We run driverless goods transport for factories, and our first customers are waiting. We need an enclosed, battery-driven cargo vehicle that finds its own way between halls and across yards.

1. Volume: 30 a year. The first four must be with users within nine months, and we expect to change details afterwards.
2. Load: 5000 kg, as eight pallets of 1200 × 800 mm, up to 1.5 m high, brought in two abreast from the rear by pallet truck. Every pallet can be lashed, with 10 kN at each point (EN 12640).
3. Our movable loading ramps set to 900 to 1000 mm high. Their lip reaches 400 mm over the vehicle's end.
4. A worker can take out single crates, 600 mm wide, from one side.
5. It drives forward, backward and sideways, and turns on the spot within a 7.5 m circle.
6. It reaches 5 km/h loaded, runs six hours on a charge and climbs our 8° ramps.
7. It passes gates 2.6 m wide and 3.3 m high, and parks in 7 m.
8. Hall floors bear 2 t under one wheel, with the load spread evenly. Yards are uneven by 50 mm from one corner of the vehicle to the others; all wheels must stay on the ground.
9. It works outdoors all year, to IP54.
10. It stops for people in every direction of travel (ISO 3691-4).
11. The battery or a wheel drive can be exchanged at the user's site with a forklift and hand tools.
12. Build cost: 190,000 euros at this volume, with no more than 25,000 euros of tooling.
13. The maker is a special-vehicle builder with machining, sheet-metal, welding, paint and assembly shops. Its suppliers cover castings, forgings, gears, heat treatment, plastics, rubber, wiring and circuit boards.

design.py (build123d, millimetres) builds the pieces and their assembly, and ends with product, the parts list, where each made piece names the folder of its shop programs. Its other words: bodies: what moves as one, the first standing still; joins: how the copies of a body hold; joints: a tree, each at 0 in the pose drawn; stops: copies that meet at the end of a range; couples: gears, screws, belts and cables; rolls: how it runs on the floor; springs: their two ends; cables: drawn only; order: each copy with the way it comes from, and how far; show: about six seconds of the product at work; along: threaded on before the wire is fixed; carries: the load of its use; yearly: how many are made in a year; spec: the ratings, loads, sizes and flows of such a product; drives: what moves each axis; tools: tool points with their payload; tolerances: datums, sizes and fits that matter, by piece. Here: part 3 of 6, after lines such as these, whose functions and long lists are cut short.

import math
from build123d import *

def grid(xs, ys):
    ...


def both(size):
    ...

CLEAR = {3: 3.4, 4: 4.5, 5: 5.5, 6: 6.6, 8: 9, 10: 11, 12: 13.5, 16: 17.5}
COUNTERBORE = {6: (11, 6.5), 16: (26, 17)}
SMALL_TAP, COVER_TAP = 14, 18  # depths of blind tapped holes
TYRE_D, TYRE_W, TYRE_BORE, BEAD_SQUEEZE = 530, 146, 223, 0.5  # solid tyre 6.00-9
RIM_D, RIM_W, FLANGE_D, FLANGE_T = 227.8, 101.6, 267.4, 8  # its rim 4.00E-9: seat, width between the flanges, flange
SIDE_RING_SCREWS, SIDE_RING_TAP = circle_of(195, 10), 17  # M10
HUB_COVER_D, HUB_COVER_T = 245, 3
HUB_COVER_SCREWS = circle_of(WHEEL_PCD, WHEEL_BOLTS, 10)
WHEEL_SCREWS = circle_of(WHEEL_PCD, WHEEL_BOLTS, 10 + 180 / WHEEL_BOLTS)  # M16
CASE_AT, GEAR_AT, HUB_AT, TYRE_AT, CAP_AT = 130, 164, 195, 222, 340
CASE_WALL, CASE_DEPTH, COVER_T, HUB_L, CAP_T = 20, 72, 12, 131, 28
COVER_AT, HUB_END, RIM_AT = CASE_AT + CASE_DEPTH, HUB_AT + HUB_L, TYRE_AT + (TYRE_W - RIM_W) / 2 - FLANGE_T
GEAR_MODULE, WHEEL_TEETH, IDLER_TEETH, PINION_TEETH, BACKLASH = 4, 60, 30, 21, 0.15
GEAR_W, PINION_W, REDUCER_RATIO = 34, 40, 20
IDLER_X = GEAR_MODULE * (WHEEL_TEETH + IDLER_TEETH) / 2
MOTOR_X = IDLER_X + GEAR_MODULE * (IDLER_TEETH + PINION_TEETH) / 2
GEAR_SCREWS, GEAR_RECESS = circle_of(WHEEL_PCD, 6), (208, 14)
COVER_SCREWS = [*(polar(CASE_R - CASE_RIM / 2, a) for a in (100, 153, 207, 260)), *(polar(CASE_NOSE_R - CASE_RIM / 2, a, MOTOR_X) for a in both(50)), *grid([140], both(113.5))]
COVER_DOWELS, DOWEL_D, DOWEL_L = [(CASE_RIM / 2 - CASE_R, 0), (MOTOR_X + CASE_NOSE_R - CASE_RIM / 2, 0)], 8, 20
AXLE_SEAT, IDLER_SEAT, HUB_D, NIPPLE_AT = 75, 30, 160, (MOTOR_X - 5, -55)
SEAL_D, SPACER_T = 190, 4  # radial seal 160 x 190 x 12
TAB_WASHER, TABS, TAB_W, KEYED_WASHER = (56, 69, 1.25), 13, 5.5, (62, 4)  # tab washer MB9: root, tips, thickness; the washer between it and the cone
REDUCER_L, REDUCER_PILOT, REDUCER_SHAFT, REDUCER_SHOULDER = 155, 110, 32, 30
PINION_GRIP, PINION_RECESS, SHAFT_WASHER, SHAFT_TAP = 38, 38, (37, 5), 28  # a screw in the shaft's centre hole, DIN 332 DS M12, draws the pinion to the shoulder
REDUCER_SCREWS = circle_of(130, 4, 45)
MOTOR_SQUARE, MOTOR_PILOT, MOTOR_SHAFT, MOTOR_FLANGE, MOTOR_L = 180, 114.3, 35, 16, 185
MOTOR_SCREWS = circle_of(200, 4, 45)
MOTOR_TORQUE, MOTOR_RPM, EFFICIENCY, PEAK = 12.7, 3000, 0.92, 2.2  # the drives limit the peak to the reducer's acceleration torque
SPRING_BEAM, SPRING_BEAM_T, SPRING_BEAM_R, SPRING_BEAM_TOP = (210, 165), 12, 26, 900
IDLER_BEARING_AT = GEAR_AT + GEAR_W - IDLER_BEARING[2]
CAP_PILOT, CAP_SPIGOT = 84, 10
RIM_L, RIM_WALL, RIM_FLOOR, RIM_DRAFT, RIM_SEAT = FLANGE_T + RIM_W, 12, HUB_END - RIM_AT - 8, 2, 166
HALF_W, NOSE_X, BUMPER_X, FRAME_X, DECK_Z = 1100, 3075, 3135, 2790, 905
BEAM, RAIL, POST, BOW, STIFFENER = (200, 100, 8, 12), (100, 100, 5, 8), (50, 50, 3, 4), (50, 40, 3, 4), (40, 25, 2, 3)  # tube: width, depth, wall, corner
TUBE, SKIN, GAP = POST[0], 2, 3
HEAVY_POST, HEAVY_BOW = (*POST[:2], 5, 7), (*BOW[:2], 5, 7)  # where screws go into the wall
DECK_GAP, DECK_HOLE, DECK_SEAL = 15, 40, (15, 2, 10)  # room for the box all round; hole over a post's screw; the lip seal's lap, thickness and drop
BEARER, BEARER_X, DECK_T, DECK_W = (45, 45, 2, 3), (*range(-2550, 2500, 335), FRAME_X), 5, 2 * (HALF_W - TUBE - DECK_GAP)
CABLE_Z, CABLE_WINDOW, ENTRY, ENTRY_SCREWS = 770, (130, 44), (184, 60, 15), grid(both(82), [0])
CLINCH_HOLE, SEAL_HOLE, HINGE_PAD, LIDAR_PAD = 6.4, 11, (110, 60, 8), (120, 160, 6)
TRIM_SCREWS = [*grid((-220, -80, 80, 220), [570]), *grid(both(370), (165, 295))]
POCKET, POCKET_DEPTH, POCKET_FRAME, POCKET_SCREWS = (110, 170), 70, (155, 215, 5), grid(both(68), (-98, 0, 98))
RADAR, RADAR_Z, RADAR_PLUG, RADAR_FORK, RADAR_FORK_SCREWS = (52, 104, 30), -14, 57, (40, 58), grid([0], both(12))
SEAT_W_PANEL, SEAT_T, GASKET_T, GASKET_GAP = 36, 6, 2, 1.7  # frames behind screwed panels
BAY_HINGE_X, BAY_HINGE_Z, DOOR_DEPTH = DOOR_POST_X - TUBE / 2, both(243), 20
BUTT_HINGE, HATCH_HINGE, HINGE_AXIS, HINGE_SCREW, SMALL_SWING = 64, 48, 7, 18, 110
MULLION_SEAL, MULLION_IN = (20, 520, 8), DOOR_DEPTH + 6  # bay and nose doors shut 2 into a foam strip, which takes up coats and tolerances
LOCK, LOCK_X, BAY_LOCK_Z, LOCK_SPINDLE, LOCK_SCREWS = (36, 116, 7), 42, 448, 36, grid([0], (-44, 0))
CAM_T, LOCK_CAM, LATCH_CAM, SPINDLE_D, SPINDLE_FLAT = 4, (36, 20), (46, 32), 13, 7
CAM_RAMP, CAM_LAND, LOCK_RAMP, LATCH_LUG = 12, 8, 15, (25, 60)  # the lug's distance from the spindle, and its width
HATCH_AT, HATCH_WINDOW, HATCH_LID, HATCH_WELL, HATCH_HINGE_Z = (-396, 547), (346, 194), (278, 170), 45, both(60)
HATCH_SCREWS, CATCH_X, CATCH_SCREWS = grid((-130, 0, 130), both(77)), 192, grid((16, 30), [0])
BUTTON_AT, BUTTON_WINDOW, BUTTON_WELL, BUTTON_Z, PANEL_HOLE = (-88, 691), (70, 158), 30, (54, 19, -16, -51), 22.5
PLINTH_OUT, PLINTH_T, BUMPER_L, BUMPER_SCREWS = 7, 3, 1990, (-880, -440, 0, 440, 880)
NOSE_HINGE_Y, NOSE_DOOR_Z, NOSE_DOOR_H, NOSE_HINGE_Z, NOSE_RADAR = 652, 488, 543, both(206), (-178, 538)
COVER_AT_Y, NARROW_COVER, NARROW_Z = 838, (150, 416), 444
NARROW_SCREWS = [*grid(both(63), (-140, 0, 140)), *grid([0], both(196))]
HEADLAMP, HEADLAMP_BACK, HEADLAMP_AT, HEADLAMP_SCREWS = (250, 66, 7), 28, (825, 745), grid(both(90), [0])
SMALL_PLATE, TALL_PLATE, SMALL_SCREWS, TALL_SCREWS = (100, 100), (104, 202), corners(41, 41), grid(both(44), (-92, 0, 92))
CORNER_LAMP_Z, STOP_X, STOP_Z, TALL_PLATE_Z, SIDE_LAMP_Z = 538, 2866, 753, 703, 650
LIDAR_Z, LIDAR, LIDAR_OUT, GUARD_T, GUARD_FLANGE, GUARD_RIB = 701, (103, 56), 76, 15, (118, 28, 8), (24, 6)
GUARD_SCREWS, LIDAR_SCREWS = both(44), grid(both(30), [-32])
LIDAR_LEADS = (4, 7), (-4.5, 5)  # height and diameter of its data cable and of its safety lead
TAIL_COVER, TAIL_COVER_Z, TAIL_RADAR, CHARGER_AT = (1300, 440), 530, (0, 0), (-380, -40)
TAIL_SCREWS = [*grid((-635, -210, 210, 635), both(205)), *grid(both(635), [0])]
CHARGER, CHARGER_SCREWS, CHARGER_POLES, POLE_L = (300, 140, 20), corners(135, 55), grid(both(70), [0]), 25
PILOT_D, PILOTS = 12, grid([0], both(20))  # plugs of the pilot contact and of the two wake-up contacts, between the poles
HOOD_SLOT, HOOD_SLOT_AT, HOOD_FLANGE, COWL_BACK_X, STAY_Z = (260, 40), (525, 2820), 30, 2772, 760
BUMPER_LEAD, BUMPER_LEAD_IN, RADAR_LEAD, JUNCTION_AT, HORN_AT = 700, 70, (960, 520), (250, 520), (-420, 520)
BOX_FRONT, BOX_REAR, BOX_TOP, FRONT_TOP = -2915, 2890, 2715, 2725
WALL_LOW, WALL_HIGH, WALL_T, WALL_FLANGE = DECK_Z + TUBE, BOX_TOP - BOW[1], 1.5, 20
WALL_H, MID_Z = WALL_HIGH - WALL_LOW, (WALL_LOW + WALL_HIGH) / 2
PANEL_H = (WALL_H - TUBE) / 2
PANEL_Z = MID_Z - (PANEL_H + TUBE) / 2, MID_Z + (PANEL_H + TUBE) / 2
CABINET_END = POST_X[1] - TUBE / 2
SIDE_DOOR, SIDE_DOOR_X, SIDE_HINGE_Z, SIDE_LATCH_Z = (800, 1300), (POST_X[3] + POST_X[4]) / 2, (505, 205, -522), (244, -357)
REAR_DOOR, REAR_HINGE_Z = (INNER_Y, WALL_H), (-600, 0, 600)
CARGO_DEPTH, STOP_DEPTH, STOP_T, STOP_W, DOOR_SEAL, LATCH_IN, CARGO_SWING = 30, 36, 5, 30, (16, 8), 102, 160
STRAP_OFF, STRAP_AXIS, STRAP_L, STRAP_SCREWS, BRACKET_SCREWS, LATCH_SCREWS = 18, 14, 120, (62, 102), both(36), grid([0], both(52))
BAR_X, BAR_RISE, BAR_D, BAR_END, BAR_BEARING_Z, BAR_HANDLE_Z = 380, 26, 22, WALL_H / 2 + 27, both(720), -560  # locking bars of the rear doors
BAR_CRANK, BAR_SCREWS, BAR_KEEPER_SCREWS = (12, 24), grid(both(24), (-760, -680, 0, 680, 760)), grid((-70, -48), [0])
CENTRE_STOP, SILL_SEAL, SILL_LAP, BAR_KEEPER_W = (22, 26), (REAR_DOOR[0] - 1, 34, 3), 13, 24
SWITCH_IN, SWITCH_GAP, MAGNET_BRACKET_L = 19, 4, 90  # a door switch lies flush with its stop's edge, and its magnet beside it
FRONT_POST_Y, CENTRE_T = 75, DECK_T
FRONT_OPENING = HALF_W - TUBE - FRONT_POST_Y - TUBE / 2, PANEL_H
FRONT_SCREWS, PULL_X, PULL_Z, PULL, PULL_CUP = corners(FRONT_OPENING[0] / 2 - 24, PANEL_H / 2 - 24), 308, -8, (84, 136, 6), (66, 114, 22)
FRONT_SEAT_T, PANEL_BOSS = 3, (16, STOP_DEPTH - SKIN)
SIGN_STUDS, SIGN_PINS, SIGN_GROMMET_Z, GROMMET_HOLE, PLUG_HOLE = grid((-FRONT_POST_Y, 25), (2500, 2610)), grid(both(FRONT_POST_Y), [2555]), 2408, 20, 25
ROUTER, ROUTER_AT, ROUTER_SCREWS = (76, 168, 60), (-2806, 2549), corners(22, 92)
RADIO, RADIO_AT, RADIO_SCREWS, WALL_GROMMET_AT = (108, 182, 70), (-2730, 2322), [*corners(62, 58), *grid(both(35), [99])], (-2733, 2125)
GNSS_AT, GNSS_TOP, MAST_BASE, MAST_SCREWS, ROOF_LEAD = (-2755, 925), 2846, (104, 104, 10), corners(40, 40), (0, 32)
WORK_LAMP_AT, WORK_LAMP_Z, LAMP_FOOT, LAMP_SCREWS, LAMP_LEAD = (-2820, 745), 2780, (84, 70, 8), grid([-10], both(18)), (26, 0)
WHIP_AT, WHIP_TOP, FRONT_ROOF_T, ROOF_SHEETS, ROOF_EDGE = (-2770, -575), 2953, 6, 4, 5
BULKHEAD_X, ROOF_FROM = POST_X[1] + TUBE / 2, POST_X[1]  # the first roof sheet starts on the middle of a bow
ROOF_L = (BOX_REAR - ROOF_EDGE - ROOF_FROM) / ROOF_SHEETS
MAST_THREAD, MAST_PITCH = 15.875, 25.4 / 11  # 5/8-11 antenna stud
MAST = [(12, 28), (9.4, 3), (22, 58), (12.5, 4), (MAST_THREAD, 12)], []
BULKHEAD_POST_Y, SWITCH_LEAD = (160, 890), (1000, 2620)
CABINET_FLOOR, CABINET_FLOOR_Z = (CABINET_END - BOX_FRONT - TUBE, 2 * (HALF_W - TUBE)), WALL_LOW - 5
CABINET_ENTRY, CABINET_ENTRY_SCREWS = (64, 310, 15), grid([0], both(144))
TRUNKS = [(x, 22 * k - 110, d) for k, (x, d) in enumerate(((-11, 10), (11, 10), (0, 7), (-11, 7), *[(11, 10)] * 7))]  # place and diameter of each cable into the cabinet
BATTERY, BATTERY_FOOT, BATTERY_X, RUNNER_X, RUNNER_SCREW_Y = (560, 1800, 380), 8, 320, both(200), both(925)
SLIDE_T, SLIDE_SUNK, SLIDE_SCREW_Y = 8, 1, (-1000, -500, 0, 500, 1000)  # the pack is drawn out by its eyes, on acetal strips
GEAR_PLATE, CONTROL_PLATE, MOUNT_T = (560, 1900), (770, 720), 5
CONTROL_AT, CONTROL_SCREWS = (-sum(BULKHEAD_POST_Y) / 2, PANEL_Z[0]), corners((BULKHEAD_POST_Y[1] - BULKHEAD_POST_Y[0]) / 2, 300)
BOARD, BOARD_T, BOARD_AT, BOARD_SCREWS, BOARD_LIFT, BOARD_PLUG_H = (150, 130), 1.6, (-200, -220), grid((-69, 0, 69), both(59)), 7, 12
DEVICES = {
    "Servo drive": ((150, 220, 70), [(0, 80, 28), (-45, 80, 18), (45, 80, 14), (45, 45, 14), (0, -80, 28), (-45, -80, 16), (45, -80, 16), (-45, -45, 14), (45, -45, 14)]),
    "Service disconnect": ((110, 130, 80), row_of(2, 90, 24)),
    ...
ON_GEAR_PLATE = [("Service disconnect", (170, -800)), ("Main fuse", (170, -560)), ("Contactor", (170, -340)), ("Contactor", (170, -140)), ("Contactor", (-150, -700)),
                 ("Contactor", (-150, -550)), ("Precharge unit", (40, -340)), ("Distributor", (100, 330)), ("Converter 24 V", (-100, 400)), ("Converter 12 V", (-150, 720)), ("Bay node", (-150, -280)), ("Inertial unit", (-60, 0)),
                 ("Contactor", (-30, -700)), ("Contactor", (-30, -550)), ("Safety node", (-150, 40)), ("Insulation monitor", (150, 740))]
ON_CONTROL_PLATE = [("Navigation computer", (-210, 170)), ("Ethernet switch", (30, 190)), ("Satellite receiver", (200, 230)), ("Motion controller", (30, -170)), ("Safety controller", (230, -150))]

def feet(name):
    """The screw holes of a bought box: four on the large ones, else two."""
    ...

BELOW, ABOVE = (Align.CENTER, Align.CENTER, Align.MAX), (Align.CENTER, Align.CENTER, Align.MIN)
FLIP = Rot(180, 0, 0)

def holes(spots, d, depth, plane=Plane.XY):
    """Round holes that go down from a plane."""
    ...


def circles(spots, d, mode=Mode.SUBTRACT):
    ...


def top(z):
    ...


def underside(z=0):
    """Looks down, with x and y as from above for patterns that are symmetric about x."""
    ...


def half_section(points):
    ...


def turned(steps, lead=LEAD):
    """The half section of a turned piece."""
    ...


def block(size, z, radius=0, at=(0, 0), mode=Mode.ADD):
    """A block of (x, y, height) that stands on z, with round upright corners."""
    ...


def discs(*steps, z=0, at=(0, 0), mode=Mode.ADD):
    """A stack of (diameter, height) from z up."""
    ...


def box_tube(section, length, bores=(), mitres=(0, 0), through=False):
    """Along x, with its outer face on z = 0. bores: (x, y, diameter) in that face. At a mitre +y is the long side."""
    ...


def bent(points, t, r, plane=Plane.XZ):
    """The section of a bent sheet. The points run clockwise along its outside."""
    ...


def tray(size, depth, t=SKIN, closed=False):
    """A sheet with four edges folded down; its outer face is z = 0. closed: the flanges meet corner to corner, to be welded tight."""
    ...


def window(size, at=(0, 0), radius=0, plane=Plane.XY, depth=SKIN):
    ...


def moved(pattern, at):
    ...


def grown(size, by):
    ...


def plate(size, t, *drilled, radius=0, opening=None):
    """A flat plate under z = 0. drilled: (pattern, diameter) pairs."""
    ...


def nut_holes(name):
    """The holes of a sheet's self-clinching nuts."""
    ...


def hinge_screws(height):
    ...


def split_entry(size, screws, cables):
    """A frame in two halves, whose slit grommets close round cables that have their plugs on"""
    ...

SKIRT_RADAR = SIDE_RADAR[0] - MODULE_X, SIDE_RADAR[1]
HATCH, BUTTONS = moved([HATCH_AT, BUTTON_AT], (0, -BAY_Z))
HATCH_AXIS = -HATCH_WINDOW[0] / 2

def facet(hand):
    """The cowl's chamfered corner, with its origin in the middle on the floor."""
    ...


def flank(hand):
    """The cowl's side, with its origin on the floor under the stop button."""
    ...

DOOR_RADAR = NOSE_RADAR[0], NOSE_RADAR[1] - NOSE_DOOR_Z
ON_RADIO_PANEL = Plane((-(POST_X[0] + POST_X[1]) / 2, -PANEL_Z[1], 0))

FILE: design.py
def make_door_header():
    with BuildPart() as panel:
        tray((SIDE_DOOR[0], (WALL_H - SIDE_DOOR[1]) / 2), TUBE - 5)
    return panel.part


def make_centre_strip():
    with BuildPart() as strip:
        block((2 * FRONT_POST_Y - TUBE, PANEL_H, CENTRE_T), -CENTRE_T)
    return strip.part


def make_sign_strip():
    with BuildPart() as strip:
        add(make_centre_strip())
        holes([(x, z - PANEL_Z[1]) for x, z in SIGN_STUDS if abs(x) < FRONT_POST_Y], 3, CENTRE_T)
        holes([(0, SIGN_GROMMET_Z - PANEL_Z[1])], PLUG_HOLE, CENTRE_T)
    return strip.part


def make_front_panel():
    """Its folded edges keep it flat between its corner screws, and press into the gasket."""
    with BuildPart() as panel:
        tray(grown(FRONT_OPENING, -2 * GAP), CARGO_DEPTH, closed=True)
        holes(FRONT_SCREWS, CLEAR[6], SKIN)
        for x in both(PULL_X):
            window(grown(PULL_CUP, 0.4), (x, PULL_Z), 2)
    return panel.part

def make_front_seat():
    return plate(FRONT_OPENING, FRONT_SEAT_T, opening=grown(FRONT_OPENING, -2 * SEAT_W_PANEL))


def make_panel_boss():
    """Along x, from the panel's back to the seat"""
    with BuildPart() as boss:
        with BuildSketch(Plane.YZ):
            Circle(PANEL_BOSS[0] / 2)
        extrude(amount=PANEL_BOSS[1])
        holes([(0, 0)], 6, COVER_TAP, Plane((0, 0, 0), z_dir=(-1, 0, 0)))
    return boss.part


def make_front_gasket():
    return door_seal(FRONT_OPENING)


def make_bulkhead_sill():
    return box_tube(POST, CABINET_FLOOR[1])


CABINET_FLOOR_X = CABINET_END - CABINET_FLOOR[0] / 2
CABINET_ENTRY_AT = -HOOD_SLOT_AT[1] - CABINET_FLOOR_X, -HOOD_SLOT_AT[0]


def make_cabinet_floor():
    with BuildPart() as floor:
        block((*CABINET_FLOOR, SKIN), -SKIN)
        window(HOOD_SLOT[::-1], CABINET_ENTRY_AT, 12)
        nut_holes("Cabinet floor")
    return floor.part


def make_cabinet_entry():
    return split_entry(CABINET_ENTRY, CABINET_ENTRY_SCREWS, TRUNKS)


def make_bulkhead():
    """Half of the wall between cabinet and cargo."""
    return plate((HALF_W - TUBE, BOX_TOP - DECK_Z - 20), SKIN, ([(SWITCH_LEAD[0] - (HALF_W - TUBE) / 2, SWITCH_LEAD[1] - (BOX_TOP + DECK_Z) / 2)], GROMMET_HOLE))


def make_roof_sheet():
    return plate((ROOF_L, 2 * (HALF_W - ROOF_EDGE)), WALL_T)


FRONT_ROOF_X = (BOX_FRONT + TUBE + ROOF_FROM) / 2


def make_front_roof():
    masts, lamps = (grid([x - FRONT_ROOF_X], both(y)) for x, y in (GNSS_AT, WORK_LAMP_AT))
    return plate((ROOF_FROM - BOX_FRONT - TUBE, 2 * (HALF_W - ROOF_EDGE)), FRONT_ROOF_T, *((moved(MAST_SCREWS, m), 6) for m in masts), *((moved(LAMP_SCREWS, l), 5) for l in lamps),
                 (masts, CLEAR[12]), ([*moved(masts, ROOF_LEAD), *moved(lamps, LAMP_LEAD)], SEAL_HOLE), (moved([WHIP_AT], (-FRONT_ROOF_X, 0)), PANEL_HOLE))


SIDE_LATCHES = grid([SIDE_DOOR[0] / 2 - LATCH_IN], SIDE_LATCH_Z)
SIDE_SWITCH, REAR_SWITCHES = (SIDE_DOOR[0] / 2 - 120, SIDE_DOOR[1] / 2 - SWITCH_IN), grid(both(300), [REAR_DOOR[1] / 2 - SWITCH_IN])
MAGNET_OFF, MAGNET_EDGE = DEVICES["Door magnet"][0][0] + SWITCH_GAP, (HEAVY_BOW[0] - DEVICES["Door magnet"][0][0]) / 2


def strap_holes(size, heights):
    return grid([x - size[0] / 2 - STRAP_OFF for x in STRAP_SCREWS], heights)


def make_side_door():
    """Hinged on its -x edge, like the rear doors."""
    with BuildPart() as door:
        tray(grown(SIDE_DOOR, -2 * GAP), CARGO_DEPTH, closed=True)
        holes(strap_holes(SIDE_DOOR, SIDE_HINGE_Z), CLEAR[5], SKIN)
        for at in SIDE_LATCHES:
            holes([at], 86, SKIN)
            holes(moved(LATCH_SCREWS, at), CLEAR[4], SKIN)
    return door.part


def make_rear_door():
    with BuildPart() as door:
        tray(grown(REAR_DOOR, -2 * GAP), CARGO_DEPTH, closed=True)
        holes(strap_holes(REAR_DOOR, REAR_HINGE_Z), CLEAR[5], SKIN)
        nut_holes("Rear door")
    return door.part


def make_hinge_pad():
    return plate(HINGE_PAD, HINGE_PAD[2], (grid(both((STRAP_SCREWS[1] - STRAP_SCREWS[0]) / 2), [0]), 5), radius=5)  # behind each strap


def make_stiffener(length):
    return box_tube(STIFFENER, length)


def make_magnet_bracket():
    return box_tube(HEAVY_BOW, MAGNET_BRACKET_L, [(x, MAGNET_EDGE, 5) for _, x in feet("Door magnet")])


def door_frame(size, width, t, open_below=False, latches=(), switches=()):
    """A flat frame under z = 0, with a lug for each latch and the holes of each switch"""
    with BuildPart() as frame:
        with BuildSketch():
            Rectangle(*size)
            with Locations((0, -width * open_below)):
                RectangleRounded(size[0] - 2 * width, size[1] - 2 * width * (not open_below), 4, mode=Mode.SUBTRACT)
            for x, y in latches:
                with Locations((x + LATCH_LUG[0], y)):
                    RectangleRounded(LATCH_IN - LATCH_LUG[0], LATCH_LUG[1], 8, align=(Align.MIN, Align.CENTER))
        extrude(amount=-t)
        for x, y in switches:
            holes([(x + dy, y) for _, dy in feet("Door switch")], 5, t)
    return frame.part


def make_side_stop():
    return door_frame(SIDE_DOOR, STOP_W, STOP_T, latches=SIDE_LATCHES, switches=[SIDE_SWITCH])


def make_rear_stop():
    return door_frame((2 * REAR_DOOR[0], REAR_DOOR[1]), STOP_W, STOP_T, True, switches=REAR_SWITCHES)


def door_seal(size, open_below=False):
    return door_frame(grown(size, -1), DOOR_SEAL[0] / 2, DOOR_SEAL[1], open_below)


def make_side_seal():
    return door_seal(SIDE_DOOR)


def make_rear_seal():
    return door_seal((2 * REAR_DOOR[0], REAR_DOOR[1]), True)


def make_centre_stop():
    """An angle inside the left leaf's edge; it reaches behind the right leaf, which shuts against it"""
    wide, deep = CENTRE_STOP
    with BuildPart() as angle:
        extrude(bent([(wide, 0), (0, 0), (0, deep)], SKIN, SKIN), (REAR_DOOR[1] - STOP_W - DOOR_SEAL[0]) / 2, both=True)
    return angle.part


def make_centre_seal():
    return plate((DOOR_SEAL[1], REAR_DOOR[1] - DOOR_SEAL[0] - 1), DOOR_SEAL[1])


def make_sill_seal():
    """Lies on a rear leaf's face; its lip laps over the sill, and lifts straight off it"""
    length, high, t = SILL_SEAL
    with BuildPart() as seal:
        with BuildSketch(Plane.YZ):
            Polygon((0, 0), (-4, 0), (-SILL_LAP + 3, -0.5), (-SILL_LAP, -0.5), (-SILL_LAP, t - 1), (0, t), (high - SILL_LAP, t), (high - SILL_LAP, 0), align=None)
        extrude(amount=length / 2, both=True)
    return seal.part


def make_mast():
    with BuildPart() as mast:
        revolve(turned(MAST), Axis.Z)
    return mast.part


def make_mast_base():
    return plate(MAST_BASE, MAST_BASE[2], (MAST_SCREWS, CLEAR[6]), ([(0, 0)], CLEAR[12]), ([ROOF_LEAD], SEAL_HOLE), radius=8)


def make_lamp_foot():
    return plate(LAMP_FOOT, LAMP_FOOT[2], (LAMP_SCREWS, CLEAR[5]), ([LAMP_LEAD], SEAL_HOLE), radius=5)


def cam_outline(size):
    with BuildSketch() as outline:
        with Locations(((size[0] - size[1] / 2) / 2, 0)):
            SlotOverall(size[0] + size[1] / 2, size[1])
    return outline.sketch


def make_lock_cam(blank=False):
    """The ramp on its leading edge runs up behind the mullion, and draws the door onto the foam."""
    with BuildPart() as cam:
        extrude(cam_outline(LOCK_CAM), -CAM_T)
        if not blank:
            with BuildSketch(Plane.YZ.offset(SPINDLE_D)), Locations(Rot(0, 0, LOCK_RAMP)):
                Rectangle(LOCK_CAM[1], LOCK_CAM[1], align=(Align.MAX, Align.MIN))
            extrude(amount=LOCK_CAM[0], mode=Mode.SUBTRACT)
        window((SPINDLE_FLAT + 0.2,) * 2, depth=CAM_T)
    return cam.part


def mounting_plate(size, devices, *drilled):
    return plate(size, MOUNT_T, ([s for name, at in devices for s in moved(feet(name), at)], 5), *drilled, radius=10)


def make_switchgear_plate():
    return mounting_plate(GEAR_PLATE, ON_GEAR_PLATE, (grid(RUNNER_X, RUNNER_SCREW_Y), CLEAR[10]))


def make_control_plate():
    return mounting_plate(CONTROL_PLATE, ON_CONTROL_PLATE, (CONTROL_SCREWS, CLEAR[5]), (moved(BOARD_SCREWS, BOARD_AT), 4.2))


def make_interface_board():
    with BuildPart() as board:
        block((*BOARD, BOARD_T), 0)
        holes(BOARD_SCREWS, 3.2, BOARD_T, top(BOARD_T))
    return board.part


# ================================================================ Self-clinching nuts
def hinge_nuts(x, heights, size=BUTT_HINGE):
    return [(x, z + s) for z in heights for s in hinge_screws(size)]


FACE = Plane.XY
COWL_NUTS = [*((facet(hand), moved(SMALL_SCREWS, (0, CORNER_LAMP_Z))) for hand in both(1)),
             (flank(-1), moved(SMALL_SCREWS, (0, STOP_Z))), (flank(1), moved(TALL_SCREWS, (0, TALL_PLATE_Z)))]
NUTS = {  # for each sheet: the faces that its M5 screws enter, with their places
    **dict.fromkeys(("Front skirt", "Rear skirt"), [(top(SKIN / 2), TRIM_SCREWS + moved(POCKET_SCREWS, SKIRT_RADAR))]),
    **dict.fromkeys(("Nose back", "Tail back"), [(FACE, moved(feet("Junction box"), JUNCTION_AT) + moved(feet("Sounder"), HORN_AT))]),
    "Left bay door": [(FACE, hinge_nuts(HINGE_SCREW - BAY_HINGE_X, BAY_HINGE_Z))],
    "Right bay door": [(FACE, hinge_nuts(BAY_HINGE_X - HINGE_SCREW, BAY_HINGE_Z))],
    "Hatch door": [(FACE, hinge_nuts(HINGE_SCREW - BAY_HINGE_X, BAY_HINGE_Z) + moved(hinge_nuts(HATCH_AXIS - HINGE_SCREW, HATCH_HINGE_Z, HATCH_HINGE) + moved(CATCH_SCREWS, (CATCH_X, 0)), HATCH))],
    "Hatch well": [(underside(-SKIN), feet("Charge socket"))],
    "Hatch lid": [(FACE, HATCH_SCREWS + hinge_nuts(HATCH_AXIS + HINGE_SCREW, HATCH_HINGE_Z, HATCH_HINGE))],
    "Radar fork": [(FACE, RADAR_FORK_SCREWS)],
    "Radar door": [(FACE, hinge_nuts(HINGE_SCREW - NOSE_HINGE_Y, NOSE_HINGE_Z) + moved(POCKET_SCREWS, DOOR_RADAR))],
    "Nose door": [(FACE, hinge_nuts(NOSE_HINGE_Y - HINGE_SCREW, NOSE_HINGE_Z))],
    "Nose face": [*COWL_NUTS, (FACE, [spot for hand in both(1) for spot in moved(hinge_nuts(hand * (NOSE_HINGE_Y + HINGE_SCREW), NOSE_HINGE_Z), (0, NOSE_DOOR_Z)) + moved(NARROW_SCREWS, (hand * COVER_AT_Y, NARROW_Z))])],
    "Tail face": [*COWL_NUTS, (FACE, moved(TAIL_SCREWS, (0, TAIL_COVER_Z)))],
    "Tail cover": [(FACE, moved(CHARGER_SCREWS, CHARGER_AT) + moved(POCKET_SCREWS, TAIL_RADAR))],
    "Radio panel": [(ON_RADIO_PANEL, moved(ROUTER_SCREWS, ROUTER_AT) + moved(RADIO_SCREWS, RADIO_AT))],
    "Cabinet floor": [(FACE, moved(CABINET_ENTRY_SCREWS, CABINET_ENTRY_AT))],
    "Rear door": [(FACE, moved(BAR_SCREWS, (BAR_X, 0)))],
}


# ================================================================ Bought hinges, locks and fittings
def sector(r, z, height, start, span, mode=Mode.ADD):
    with Locations(Pos(0, 0, z) * Rot(0, 0, start)):
        Cylinder(r, height, span, align=None, mode=mode)


def knuckles(d, inner, outer, swing):
    """The fixed half of a hinge on z: two eyes and the pin. The other half's dog runs in a notch, which bounds the swing."""
    discs((d + 0.6, 2 * inner + 0.2), z=-inner - 0.1, mode=Mode.SUBTRACT)
    discs((d, outer - inner - 0.1), (d / 2.5, 2 * inner + 0.2), (d, outer - inner - 0.1), z=-outer)
    sector(d / 2 + 0.3, inner, 5.1, -30, 60 + swing, Mode.SUBTRACT)
    discs((d / 2.5, 6), z=inner)


def knuckle(d, inner):
    discs((d, 2 * inner), z=-inner)
    sector(d / 2, inner, 5, -30, 60)
    discs((d / 2.5 + 0.1, 2 * inner + 12), z=-inner - 1, mode=Mode.SUBTRACT)


def butt_hinge(height, moving):
    """On the axis z; the door lies toward +x and opens toward +y."""
    way, inner = (1 if moving else -1), height / 5
    with BuildPart() as leaf:
        with BuildSketch(Plane.XZ.offset(HINGE_AXIS)), Locations((way * 18.5, 0)):
            RectangleRounded(23, height, 3)
        extrude(amount=-4)
        for z, high in [(-inner, 2 * inner)] if moving else [(-height / 2, height / 2 - inner - 0.1), (inner + 5.2, height / 2 - inner - 5.2)]:
            block((9, 4, high), z, at=(way * 4.5, 2 - HINGE_AXIS))
        knuckle(13, inner) if moving else knuckles(13, inner, height / 2, SMALL_SWING)
        holes(grid([way * HINGE_SCREW], hinge_screws(height)), CLEAR[5], 4, Plane.XZ.offset(HINGE_AXIS))
    return leaf.part


def make_hinge_leaf():
    return butt_hinge(BUTT_HINGE, False)


def make_hinge_flap():
    return butt_hinge(BUTT_HINGE, True)


def make_hatch_hinge_leaf():
    return butt_hinge(HATCH_HINGE, False)


def make_hatch_hinge_flap():
    return butt_hinge(HATCH_HINGE, True)


def make_strap_bracket():
    with BuildPart() as bracket:
        with BuildSketch(Plane.XZ.offset(STRAP_AXIS)):
            RectangleRounded(26, 88, 8)
        extrude(amount=-4)
        for z in (-28, 22.2):
            block((14, STRAP_AXIS, 5.8), z, at=(0, -STRAP_AXIS / 2))
        knuckles(18, 17, 28, CARGO_SWING)
        holes(grid([0], BRACKET_SCREWS), CLEAR[5], 4, Plane.XZ.offset(STRAP_AXIS))
    return bracket.part


def make_strap():
    with BuildPart() as strap:
        with BuildSketch(Plane.XZ.offset(STRAP_AXIS)) as outline:
            Polygon((STRAP_OFF + GAP, -27), (STRAP_L, -17), (STRAP_L, 17), (STRAP_OFF + GAP, 27), align=None)
            fillet(outline.vertices().group_by(Axis.X)[-1], 9)
        extrude(amount=-6)
        with BuildSketch():
            Polygon((0, -6), (STRAP_OFF, -7), (STRAP_OFF + 8, -9), (STRAP_SCREWS[0] - 8, -9), (STRAP_OFF + 10, 3), (0, 7), align=None)
        extrude(amount=17, both=True)
        knuckle(18, 17)
        holes(grid(STRAP_SCREWS, [0]), CLEAR[5], 6, Plane.XZ.offset(STRAP_AXIS))
    return strap.part


LOCK_GRIP, LATCH_GRIP = MULLION_IN + TUBE + 0.1, STOP_DEPTH + STOP_T + 0.1  # from the door's face to its cam


def spindle(grip, head):
    """Held in its body by head and collar; the cam sits on its square end."""
    discs((SPINDLE_D, grip - 14), (17, 4), (SPINDLE_D, 10), head, z=-grip)
    block((SPINDLE_FLAT, SPINDLE_FLAT, CAM_T - 0.2), 0.2 - grip - CAM_T)
    holes([(0, 0)], 5, 14, underside(0.2 - grip - CAM_T))


def spindle_room(head):
    discs((SPINDLE_D + 0.1, 9.95), (17.1, 4.1), (SPINDLE_D + 0.1, 9.9), (head + 0.2, 20), z=-24, mode=Mode.SUBTRACT)


def make_lock_body():
    """Around its spindle."""
    with BuildPart() as lock:
        block(LOCK, 0, 5, (0, -LOCK_SPINDLE))
        block((24, 66, 2), LOCK[2], 4, (0, -LOCK_SPINDLE - 14))
        discs((6, 1), z=LOCK[2] + 2, at=(0, -LOCK_SPINDLE - 26))
        block((20, 2, 1), LOCK[2] + 1, at=(0, -LOCK_SPINDLE - 38), mode=Mode.SUBTRACT)
        discs((22, 18), z=-18)
        spindle_room(18)
        holes([(x, LOCK_SPINDLE - y) for x, y in LOCK_SCREWS], 4, LOCK[2], underside())
    return lock.part


def make_lock_spindle():
    with BuildPart() as barrel:
        spindle(LOCK_GRIP, (18, LOCK[2] + 1))
        block((3, 12, 4), LOCK[2] - 3, mode=Mode.SUBTRACT)
    return barrel.part


def make_latch_body():
    with BuildPart() as latch:
        with BuildSketch() as outline:
            Circle(61)
            Polygon((0, -60), (52, -44), (60, 0), (52, 44), (0, 60), align=None)
            fillet([v for v in outline.vertices() if v.X > 40], 18)
        extrude(amount=8)
        chamfer(latch.edges().group_by(Axis.Z)[-1], 2.5)
        discs((85, 18), z=-18)
        spindle_room(80)
        holes(LATCH_SCREWS, 4, 7, underside())
    return latch.part


def make_latch_handle():
    with BuildPart() as handle:
        spindle(LATCH_GRIP, (80, 7))
        block((60, 66, 5), 2, 6, (22, 0), Mode.SUBTRACT)
        block((34, 18, 9), 2, 3, (8, 0))
        block((16, 40, 11), 2, 5, (26, 0))
    return handle.part


def make_latch_cam():
    """Its ramps draw the door onto the seal."""
    length, wide = LATCH_CAM
    with BuildPart() as cam:
        extrude(cam_outline(LATCH_CAM), -CAM_T)
        with BuildSketch(Plane.YZ.offset(SPINDLE_D)):
            for way in both(1):
                with Locations(Pos(way * CAM_LAND / 2, 0) * Rot(0, 0, -way * CAM_RAMP)):
                    Rectangle(wide, wide, align=(Align.MIN if way > 0 else Align.MAX, Align.MIN))
        extrude(amount=length, mode=Mode.SUBTRACT)
        window((SPINDLE_FLAT + 0.2,) * 2, depth=CAM_T)
    return cam.part


def make_bar_bearing():
    """The backing strip of a locking bar, with two eyes; it lies on the door."""
    with BuildPart() as strip:
        block((64, 2 * BAR_SCREWS[-1][1] + 24, 3), 0, 6)
        for z in BAR_BEARING_Z:
            with BuildSketch(Plane.XZ.offset(-z)):
                Rectangle(BAR_D + 12, BAR_RISE, align=(Align.CENTER, Align.MIN))
                circles([(0, BAR_RISE)], BAR_D + 12, Mode.ADD)
                circles([(0, BAR_RISE)], BAR_D + 0.2)
            extrude(amount=25, both=True)
        holes(BAR_SCREWS, CLEAR[5], 3, top(3))
    return strip.part


def locking_bar(side):
    """Along z, with its handle to -x. Shut, its crank pins stand on dead centre under the keepers."""
    pin, throw = BAR_CRANK
    with BuildPart() as bar:
        discs((BAR_D, 2 * BAR_END - 34), z=17 - BAR_END)
        for way in both(1):
            discs((BAR_D + 8, 8), z=way * (BAR_BEARING_Z[1] - 29.1) - 4)
            block((pin + 4, throw + pin + 4, 12), way * (BAR_END - 23) - 6, 7, (0, side * throw / 2))
            discs((pin, 30), z=way * (BAR_END - 3) - 15, at=(0, side * throw))
        block((360, 8, 30), BAR_HANDLE_Z - 15, 3, (-180, 0))
    return bar.part


def make_left_locking_bar():
    return locking_bar(-1)


def make_right_locking_bar():
    return locking_bar(1)


def make_bar_keeper():
    """The crank pin runs up the ramp of its lip, and draws the door onto the seal."""
    lip = BAR_RISE + BAR_CRANK[1] + BAR_CRANK[0] / 2 + 0.1
    with BuildPart() as keeper:
        with BuildSketch(Plane.XZ):
            Polygon((-82, 0), (-22, 0), (-22, lip), (11, lip), (14, lip + 0.5), (14, lip + 9), (-34, lip + 9), (-38, 6), (-82, 6), align=None)
        extrude(amount=BAR_KEEPER_W / 2, both=True)
        holes(BAR_KEEPER_SCREWS, CLEAR[5], 6, top(6))
    return keeper.part


def make_catch_base():
    with BuildPart() as base:
        block((50, 22, 4), 0, 5, (14, 0))
        discs((8, 6.1), (14, 4), z=4)
        holes(CATCH_SCREWS, CLEAR[5], 4, top(4))
    return base.part


def make_catch_finger():
    with BuildPart() as finger:
        block((50, 18, 3), 7, 6, (-15, 0))
        discs((18, 2.95), z=4.05)
        block((12, 18, 7), 0.1, 5, (-34, 0))
        discs((8.1, 12), mode=Mode.SUBTRACT)
    return finger.part


def make_pull():
    """A recessed grip that snaps into the panel."""
    with BuildPart() as pull:
        block(PULL, 0, 4)
        chamfer(pull.edges().group_by(Axis.Z)[-1], 2)
        block(PULL_CUP, -PULL_CUP[2], 2)
        for turn in (0, 180):
            with BuildSketch(Plane.XZ.rotated((0, 0, turn))):
                Polygon((PULL_CUP[0] / 2 - 1, -SKIN), (PULL_CUP[0] / 2 + 0.7, -SKIN), (PULL_CUP[0] / 2, -SKIN - 5), (PULL_CUP[0] / 2 - 1, -SKIN - 5), align=None)
            extrude(amount=20, both=True)
        block((*grown(PULL_CUP, -3), PULL_CUP[2] - 2), 2 - PULL_CUP[2], 2, mode=Mode.SUBTRACT)
        block((36, PULL_CUP[1] - 8, PULL[2]), 0, 3, (13, 0), Mode.SUBTRACT)
    return pull.part


def grommet(*leads, tight=0):
    with BuildPart() as ring:
        discs((GROMMET_HOLE + 3, 2), (GROMMET_HOLE + tight, SKIN), (GROMMET_HOLE + 6, 2), z=-2 - SKIN)
        for y, d in leads:
            discs((d, 9), z=-5, at=(0, y), mode=Mode.SUBTRACT)
    return ring.part


def make_grommet():
    return grommet((0, 10))


def make_twin_grommet():
    return grommet(*LIDAR_LEADS, tight=0.3)


def make_cable_seal():
    with BuildPart() as seal:
        discs((SEAL_HOLE + 0.3, 3), (SEAL_HOLE + 3, 1.5), z=-3)
        discs((5, 5), z=-3, mode=Mode.SUBTRACT)
    return seal.part


def edge_trim(size, radius, t):
    """Lines a cable window in a wall of thickness t."""
    with BuildPart() as trim:
        for lip, z, high in ((1.2, -t - 2, 2), (0, -t, t), (4, 0, 2)):
            block((*grown(size, 2 * lip), high), z, radius + lip)
        block((*grown(size, -6), t + 4), -t - 2, radius - 3, mode=Mode.SUBTRACT)
    return trim.part


def make_beam_trim():
    return edge_trim(CABLE_WINDOW, 20, SPRING_BEAM_T)


def make_hood_trim():
    return edge_trim(HOOD_SLOT, 12, SKIN)


def blind_plug(hole):
    with BuildPart() as plug:
        discs((hole + 1, 2), (hole, DECK_T), (hole + 5, 1.5), z=-2 - DECK_T)
        chamfer(plug.edges().sort_by(Axis.Z)[0], 1)
    return plug.part


def make_blind_plug():
    return blind_plug(PLUG_HOLE)


def make_deck_plug():
    return blind_plug(DECK_HOLE)


def make_sign_stud():
    with BuildPart() as stud:
        with BuildSketch():
            RegularPolygon(4, 6, major_radius=False)
        extrude(amount=36)
        discs((3, 6), z=-6)
    return stud.part


def make_sign_pin():
    with BuildPart() as pin:
        discs((3, 6), (11, 6), (5, 14), (13, 10), z=-6)
    return pin.part


def make_clinch_nut():
    with BuildPart() as nut:
        discs((CLINCH_HOLE, 0.9), (8.7, 2), z=-0.9)
        discs((5, 3), z=-1, mode=Mode.SUBTRACT)
    return nut.part


def make_standoff():
    with BuildPart() as post:
        discs((4.2, MOUNT_T + BOARD_LIFT))
        discs((3, MOUNT_T + BOARD_LIFT), mode=Mode.SUBTRACT)
    return post.part


# ================================================================ Bought electrics
STEM, NUT_H, COLLAR_FLOOR, FOOT_T, SOCKET_H = 36, 6, 1, 3, 14


def make_panel_nut():
    with BuildPart() as nut:
        with BuildSketch():
            RegularPolygon(14, 8, major_radius=False)
            Circle(11, mode=Mode.SUBTRACT)
        extrude(amount=NUT_H)
    return nut.part


def on_stem(*steps, edge=1):
    """A fitting for a 22 mm hole."""
    with BuildPart() as fitting:
        discs((18, STEM - 16), (22, 16), *steps, z=-STEM)
        fillet(fitting.edges().sort_by(Axis.Z)[-1], edge)
    return fitting.part


def make_stop_button():
    return on_stem((30, 10), (40, 14), edge=5)


def make_stop_collar():
    with BuildPart() as collar:
        revolve(half_section([(PANEL_HOLE / 2, 0), (28, 0), (28, 3), (25, 8), (22, 8), (22, COLLAR_FLOOR), (PANEL_HOLE / 2, COLLAR_FLOOR)]), Axis.Z)
    return collar.part


def make_signal_lamp():
    return on_stem((56, 6), edge=4)


def make_push_button():
    return on_stem((28, 5), (20, 3))


def make_key_switch():
    with BuildPart() as switch:
        add(on_stem((29, 10)))
        block((4, 20, 14), 10, 1.5)
    return switch.part


def make_whip_aerial():
    return on_stem((30, 10), (10, 24), (5, WHIP_TOP - BOX_TOP - FRONT_ROOF_T - 34))


def make_headlamp():
    with BuildPart() as lamp:
        with BuildSketch():
            RectangleRounded(*HEADLAMP[:2], 30)
        extrude(amount=HEADLAMP[2])
        chamfer(lamp.edges().group_by(Axis.Z)[-1], 2)
        for y in (-16, 0, 16):
            block((210, 8, 1), HEADLAMP[2] - 1, 3, (0, y), Mode.SUBTRACT)
        block((136, 36, HEADLAMP_BACK), -HEADLAMP_BACK, 12)
        holes(HEADLAMP_SCREWS, 4, HEADLAMP[2] - 1.5, underside())
    return lamp.part


def make_bumper():
    """A switching edge on its aluminium rail; along x, and outward along z."""
    out = BUMPER_X - NOSE_X - PLINTH_OUT
    with BuildPart() as edge:
        with BuildSketch(Plane.YZ):
            with BuildLine():
                Polyline((14, out - 10), (23, 12), (23, 0), (-23, 0), (-23, 12), (-14, out - 10))
                ThreePointArc((14, out - 10), (0, out), (-14, out - 10))
            make_face()
        extrude(amount=BUMPER_L / 2, both=True)
        holes(grid(BUMPER_SCREWS, [0]), 5, 12, underside())
    return edge.part


def make_lidar():
    with BuildPart() as lidar:
        discs((LIDAR[0], 6), (LIDAR[0] - 3, LIDAR[1] - 12.5), (LIDAR[0], 6))
        holes(LIDAR_SCREWS, 5, 12, underside())
    return lidar.part


def make_radar():
    """Around its pivot; it looks along z."""
    w, l, h = RADAR
    with BuildPart() as radar:
        block(RADAR, -h / 2, 4)
        block((12, 26, 4), h / 2, 3)
        block((30, 10, 18), -12, 3, (0, RADAR_PLUG - 0.5))
        block((20, 22, 18), -14, 3, (0, -l / 2 - 9))
        for way in both(1):
            holes([(0, 0)], 5, 11, Plane((way * w / 2, 0, 0), z_dir=(way, 0, 0)))
    return radar.part


def make_gnss_antenna():
    high = GNSS_TOP - BOX_TOP - FRONT_ROOF_T - MAST_BASE[2] - MAST[0][2][1]
    with BuildPart() as antenna:
        with BuildSketch(Plane.XZ):
            with BuildLine():
                Polyline((0, high), (0, 0), (11.5, 0), (11.5, -6), (13, -6), (17, 0), (28, 0), (32, 8), (46, 30), (74, 33), (76, 37), (74, 42))
                RadiusArc((0, high), (74, 42), 165)
            make_face()
        revolve(axis=Axis.Z)
        discs((12, 22), z=-6, at=(ROOF_LEAD[0], ROOF_LEAD[1] + 2))
        holes([(0, 0)], MAST_THREAD, 20, underside())
    return antenna.part


def make_work_lamp():
    """Stands on its foot's middle and shines toward -x."""
    high = WORK_LAMP_Z - BOX_TOP - FRONT_ROOF_T - LAMP_FOOT[2]
    lens = Plane((-120, 0, high), (0, -1, 0), (-1, 0, 0))
    with BuildPart() as lamp:
        with BuildSketch(lens) as outline:
            Rectangle(86, 86)
            chamfer(outline.vertices(), 12)
        extrude(amount=-30)
        with Locations(lens.offset(-30)):
            Cylinder(37, 36, align=BELOW)
        with Locations(lens.offset(-66)):
            Cone(24, 37, 12, align=BELOW)
        with Locations(lens), GridLocations(40, 40, 2, 2):
            Cone(6, 15, 12, align=BELOW, mode=Mode.SUBTRACT)
        block((72, 56, 3), 0, 4, (-34, 0))
        block((24, 80, 3), 0, at=(-58, 0))
        for way in both(1):  # the ears of its yoke, with their pivots
            with BuildSketch(Plane.XZ.offset(way * 38.5)):
                Polygon((-70, 0), (-46, 0), (-60, high), (-82, high), align=None)
                circles([(-71, high)], 22, Mode.ADD)
            extrude(amount=1.5, both=True)
            with Locations(Plane((-71, way * 34, high), z_dir=(0, way, 0))):
                Cylinder(6, 11, align=ABOVE)
        holes(LAMP_SCREWS, CLEAR[5], 3, top(3))
    return lamp.part


def make_router():
    with BuildPart() as box:
        block(ROUTER, 0, 4)
        block((ROUTER[0] - 8, ROUTER[1] + 30, FOOT_T), 0, 5)
        holes(ROUTER_SCREWS, CLEAR[5], FOOT_T, top(FOOT_T))
    return box.part


def make_radio():
    with BuildPart() as box:
        block(RADIO, 0, 5)
        block((RADIO[0] + 30, RADIO[1] - 4, FOOT_T), 0, 5)
        block((RADIO[0] - 14, RADIO[1] + 16, FOOT_T), 0, 5, (0, 8))
        with Locations(Plane((0, RADIO[1] / 2, 35), z_dir=(0, 1, 0))):
            Cone(9, 6, WALL_HIGH - RADIO_AT[1] - RADIO[1] / 2, align=ABOVE)
        with Locations(Plane((0, -RADIO[1] / 2, 28), (1, 0, 0), (0, -1, 0))), Locations(*grid(both(13), [0])):
            Cylinder(10, 36, align=ABOVE)
        holes(RADIO_SCREWS, CLEAR[5], FOOT_T, top(FOOT_T))
    return box.part


BATTERY_PLUGS = [(-200, -780, 26), (-200, -660, 26), (-200, -560, 16)]  # plus, minus, manager

def make_battery():
    with BuildPart() as pack:
        block(BATTERY, 0, 12)
        block((*grown(BATTERY, -60), 4), BATTERY[2], 20)
        for x in RUNNER_X:  # skids that straddle the slide strips
            block((70, BATTERY[1] + 96, BATTERY_FOOT + SLIDE_T - 2), 2 - SLIDE_T, 8, (x, 0))
            block((TUBE + 2, BATTERY[1] + 96, SLIDE_T), -SLIDE_T, at=(x, 0), mode=Mode.SUBTRACT)
        for y in both(BATTERY[1] / 2):  # draw eyes
            block((70, 110, 12), 50, 20, (0, y))
            holes([(0, y + math.copysign(28, y))], 26, 12, top(62))
        for x, y, d in BATTERY_PLUGS:
            discs((d, SOCKET_H), z=BATTERY[2], at=(x, y))
        holes(grid(RUNNER_X, RUNNER_SCREW_Y), CLEAR[10], BATTERY_FOOT, top(BATTERY_FOOT))
    return pack.part


def make_charge_contacts():
    with BuildPart() as contacts:
        block(CHARGER, 0, 8)
        for x, y in CHARGER_POLES:
            block((100, 70, 4), CHARGER[2], 6, (x, y))
            discs((26, POLE_L), z=-POLE_L, at=(x, y))
        for y in (-40, 0, 40):
            block((20, 30, 4), CHARGER[2], 6, (0, y))
        for at in PILOTS:
            discs((PILOT_D, POLE_L), z=-POLE_L, at=at)
        holes(CHARGER_SCREWS, CLEAR[5], CHARGER[2], top(CHARGER[2]))
    return contacts.part


def make_device(name):
    """A bought box on its foot plate, with its keyed sockets; the large ones have cooling ribs."""
    (w, l, h), sockets = DEVICES[name]
    with BuildPart() as box:
        block((w, l, h), 0, min(6, w / 4))
        block((w, l + 36, FOOT_T), 0, min(6, w / 4))
        for x, z in grid(both(w / 2), range(12, h - 12, 12)) if w >= 150 and l > 100 else ():
            block((12, l - 30, 6), z, at=(x, 0), mode=Mode.SUBTRACT)
        for x, y, d in sockets:
            discs((d, SOCKET_H), z=h, at=(x, y))
        holes(feet(name), CLEAR[5], FOOT_T, top(FOOT_T))
    return box.part


# ================================================================ Putting it together
PLACES, BODIES = {}, {"frame": []}
JOINS, JOINTS, STOPS, COUPLES, DRIVES, SPRINGS, WHEELS, CABLES = [], [], [], [], [], [], [], []
UP, DOWN = (0, 0, 1), (0, 0, -1)


def point(place, *at):
    return [round(v, 3) + 0.0 for v in (place * Pos(*at or (0, 0, 0))).position]


def heading(place, way=UP):
    return [round(b - a, 4) + 0.0 for a, b in zip(place.position, (place * Pos(*way)).position)]


def spots(place, pattern, z=0, turn=Location()):
    return [place * Pos(x, y, z) * turn for x, y in pattern]


def join(how, piece, *others):
    JOINS.extend([piece, other, how] for other in others)


def joint(name, on, place, axis=UP, kind="hinge", **more):
    """A joint that moves the body of the same name."""
    JOINTS.append({"name": name, "type": kind, "on": on, "moves": name, "at": point(place), "axis": heading(place, axis), **more})


class Bench:
    """A row of assembly steps. Ways are in the piece's own axes, and new copies belong to the bench's body."""

    def __init__(self, name, body="frame", steps=None, detour=()):
        self.name, self.body, self.steps, self.detour = name, body, [] if steps is None else steps, detour

    def onto(self, body):
        """The same row of steps, for another body."""
        return Bench(self.name, body, self.steps)

    def through(self, *detour):
        """The same row of steps, for what comes in through an opening. detour: (axis, coordinate) of each further move outward."""
        return Bench(self.name, self.body, self.steps, detour)

    def copy(self, name, place, body=None):
        PLACES.setdefault(name, []).append(place)
        BODIES.setdefault(body or self.body, []).append(f"{name}-{len(PLACES[name])}")
        return f"{name}-{len(PLACES[name])}"

    def step(self, copies, way, travel):
        name, _, number = copies[0].rpartition("-")
        path = [[travel * v for v in way]]
        for axis, to in self.detour:
            k = "xyz".index(axis)
            path.append([round(to - point(PLACES[name][int(number) - 1])[k] - sum(move[k] for move in path), 1) * (j == k) for j in range(3)])
        self.steps.append({"put": copies, **({"path": path} if self.detour else {"from": way, "travel": travel} if self.steps else {})})
        return copies

    def put(self, name, place, way=UP, travel=80, body=None, reverse=False, **joins):
        """One piece. A sheet gets its self-clinching nuts first: at its back, or in its face if it is used in reverse."""
        copy = self.copy(name, place, body)
        if name in NUTS:
            group = Bench(f"{copy} with nuts", body or self.body, [{"put": [copy]}])
            for plane, pattern in NUTS[name]:
                join("press", copy, *group.several("Clinch nut", spots(place * Location(plane), pattern, *(() if reverse else (-SKIN, FLIP))), travel=10))
            self.fit(group, place, way, travel)
        else:
            self.step([copy], heading(place, way), travel)
        for how, others in joins.items():
            join(how, copy, *([others] if isinstance(others, str) else others))
        return copy

    def several(self, name, places, way=UP, travel=80, body=None):
        return self.step([self.copy(name, p, body) for p in places], heading(places[0], way), travel)

    def screws(self, name, places, body=None):
        return self.several(name, places, UP, int(name.rpartition("x")[2]) + 5, body)

    def unit(self, parts, place, way=UP, travel=80):
        """The parts of one bought unit, as {piece: body}."""
        return self.step([self.copy(name, place, body) for name, body in parts.items()], heading(place, way), travel)

    def fit(self, group, place, way=UP, travel=80):
        self.steps.append({"group": group.name, "steps": group.steps})
        self.steps.append({"put": ["@" + group.name], **({"from": heading(place, way), "travel": travel} if len(self.steps) > 1 else {})})


def cable(d, route, finish="black rubber"):
    """route: (body, point) at the ends and corners; corners are rounded to four diameters, or to a radius that follows the point."""
    through, last = [], len(route) - 1
    for k, (body, at, *radius) in enumerate(route):
        at = Vector(at)
        before, after = at - Vector(route[max(k - 1, 0)][1]), Vector(route[min(k + 1, last)][1]) - at
        if k in (0, last):
            through.append((body, at, (before + after).normalized()))
        else:
            reach = min(max([4 * d, *radius]) * math.tan(math.radians(before.get_angle(after)) / 2), before.length * (0.9 if k == 1 else 0.48), after.length * (0.9 if k == last - 1 else 0.48))
            before, after = before.normalized(), after.normalized()
            through += [(body, at - before * reach, before), (body, at + after * reach, after)] if reach > 1 else [(body, at, after)]
    CABLES.append({"d": d, "finish": finish, "through": [[body, [round(v, 1) for v in at], [round(v, 3) for v in way]] for body, at, way in through]})


def leg(body, place, *points):
    return [(body, point(place, *p)) for p in points]


def build_drive(bench, tag, side, case):
    """One wheel with its gears, reducer and motor. side: z runs outward along the axle, x toward the motor."""
    wheel, idler, pinion, rotor = (f"{tag} {what}" for what in ("wheel", "idler", "pinion", "rotor"))
    at = lambda z, x=0: side * Pos(x, 0, z)
    pin = bench.put("Idler pin", at(CASE_AT, IDLER_X), press=case)
    reducer = at(CASE_AT, MOTOR_X)
    _, coupling, output = bench.unit({"Reducer case": None, "Reducer input": rotor, "Reducer output": pinion}, reducer, DOWN, 90)
    bench.screws("Cap screw M8x35", spots(reducer, REDUCER_SCREWS, CASE_WALL))
    small = bench.put("Pinion", at(CASE_AT + REDUCER_SHOULDER, MOTOR_X), body=pinion)
    bench.put("Shaft washer", reducer * Pos(0, 0, REDUCER_SHOULDER + PINION_GRIP), travel=20, body=pinion)
    bench.screws("Hex screw M12x25", [reducer * Pos(0, 0, REDUCER_SHOULDER + PINION_GRIP + SHAFT_WASHER[1])], pinion)

    group = Bench(idler, idler)
    middle = group.put("Idler", at(GEAR_AT, IDLER_X) * Rot(0, 0, 180 / IDLER_TEETH))
    inner, outer = group.unit({"Idler bearing inner": bench.body, "Idler bearing outer": None}, at(IDLER_BEARING_AT, IDLER_X))
    join("press", outer, middle), join("press", inner, pin)
    bench.fit(group, side)
    bench.put("Idler spacer", at(COVER_AT - SPACER_T, IDLER_X))

    group = Bench(f"{tag} hub", wheel)
    hub = group.put("Hub", at(HUB_AT))
    for which, place in (("Inner", at(HUB_AT)), ("Outer", at(HUB_END) * FLIP)):
        _, cup = group.unit({f"{which} cone": bench.body, f"{which} cup": None}, place, DOWN)
        join("press", cup, hub)
    large = group.put("Wheel gear", at(GEAR_AT), DOWN)
    group.screws("Cap screw M12x35", spots(side, GEAR_SCREWS, GEAR_AT + GEAR_RECESS[1], FLIP))
    bench.fit(group, side, UP, 200)
    for name, z in (("Keyed washer", 0), ("Tab washer", KEYED_WASHER[1]), ("Lock nut", KEYED_WASHER[1] + TAB_WASHER[2])):
        bench.put(name, at(HUB_END + z))

    for dowel in bench.several("Dowel", spots(side, COVER_DOWELS, COVER_AT - DOWEL_L / 2)):
        join("press", dowel, case)
    group = Bench(f"{tag} cover", bench.body)
    cover = group.put("Case cover", at(COVER_AT))
    group.put("Hub seal", at(COVER_AT), press=cover)
    group.put("Needle cup", at(COVER_AT, MOTOR_X), press=cover)
    bench.fit(group, side, UP, 160)
    bench.screws("Cap screw M6x16", spots(side, COVER_SCREWS, COVER_AT + COVER_T - COUNTERBORE[6][1]))
    bench.put("Grease nipple", side * Pos(*NIPPLE_AT, COVER_AT + COVER_T), travel=15)

    motor = at(CASE_AT - REDUCER_L, MOTOR_X)
    stator, shaft = bench.unit({"Motor stator": None, "Motor rotor": rotor}, motor, DOWN, 260)
    join("clamp", shaft, coupling)
    bench.screws("Cap screw M12x35", spots(motor, MOTOR_SCREWS, -MOTOR_FLANGE, FLIP))

    across = UP if heading(side)[1] > 0 else DOWN
    for name, place in ((wheel, at(TYRE_AT + TYRE_W / 2)), (idler, at(GEAR_AT + GEAR_W / 2, IDLER_X)), (pinion, reducer), (rotor, motor)):
        joint(name, bench.body, place, across)
    COUPLES.extend([{"follows": idler, "drive": wheel, "ratio": -WHEEL_TEETH / IDLER_TEETH, "between": [middle, large]},
                    {"follows": pinion, "drive": idler, "ratio": -IDLER_TEETH / PINION_TEETH, "between": [small, middle]},
                    {"follows": rotor, "drive": pinion, "ratio": REDUCER_RATIO, "between": [coupling, output], "unit": True}])
    DRIVES.append({"joint": wheel, "by": [stator, shaft], "rated": WHEEL_TORQUE, "peak": round(PEAK * WHEEL_TORQUE), "speed": WHEEL_SPEED, "brake": True})


def build_wheel(bench, tag, side):
    wheel = f"{tag} wheel"
    group = Bench(f"{tag} tyre and rim", wheel)
    rim = group.put("Rim", side * Pos(0, 0, RIM_AT))
    WHEELS.append([wheel, group.put("Tyre", side * Pos(0, 0, TYRE_AT + TYRE_W / 2), travel=160, press=rim)])
    group.put("Side ring", side * Pos(0, 0, RIM_AT + RIM_L))
    group.screws("Cap screw M10x20", spots(side, SIDE_RING_SCREWS, RIM_AT + RIM_L + FLANGE_T))
    bench.fit(group, side, UP, 160)
    face = CAP_AT + CAP_T
    bench.put("Hub cap", side * Pos(0, 0, CAP_AT - CAP_SPIGOT), body=wheel)
    bench.screws("Cap screw M16x50", spots(side, WHEEL_SCREWS, face - COUNTERBORE[16][1]), wheel)
    bench.put("Hub cover", side * Pos(0, 0, face), body=wheel)
    bench.screws("Button screw M4x10", spots(side, HUB_COVER_SCREWS, face + HUB_COVER_T), wheel)


RATIO = REDUCER_RATIO * WHEEL_TEETH / PINION_TEETH
WHEEL_TORQUE, WHEEL_SPEED = round(MOTOR_TORQUE * RATIO * EFFICIENCY, -1), MOTOR_RPM * 6 / RATIO
HALF_TURN = Rot(0, 0, 180)
ALONG = Location(Plane.YZ)  # z along the direction of travel, y up
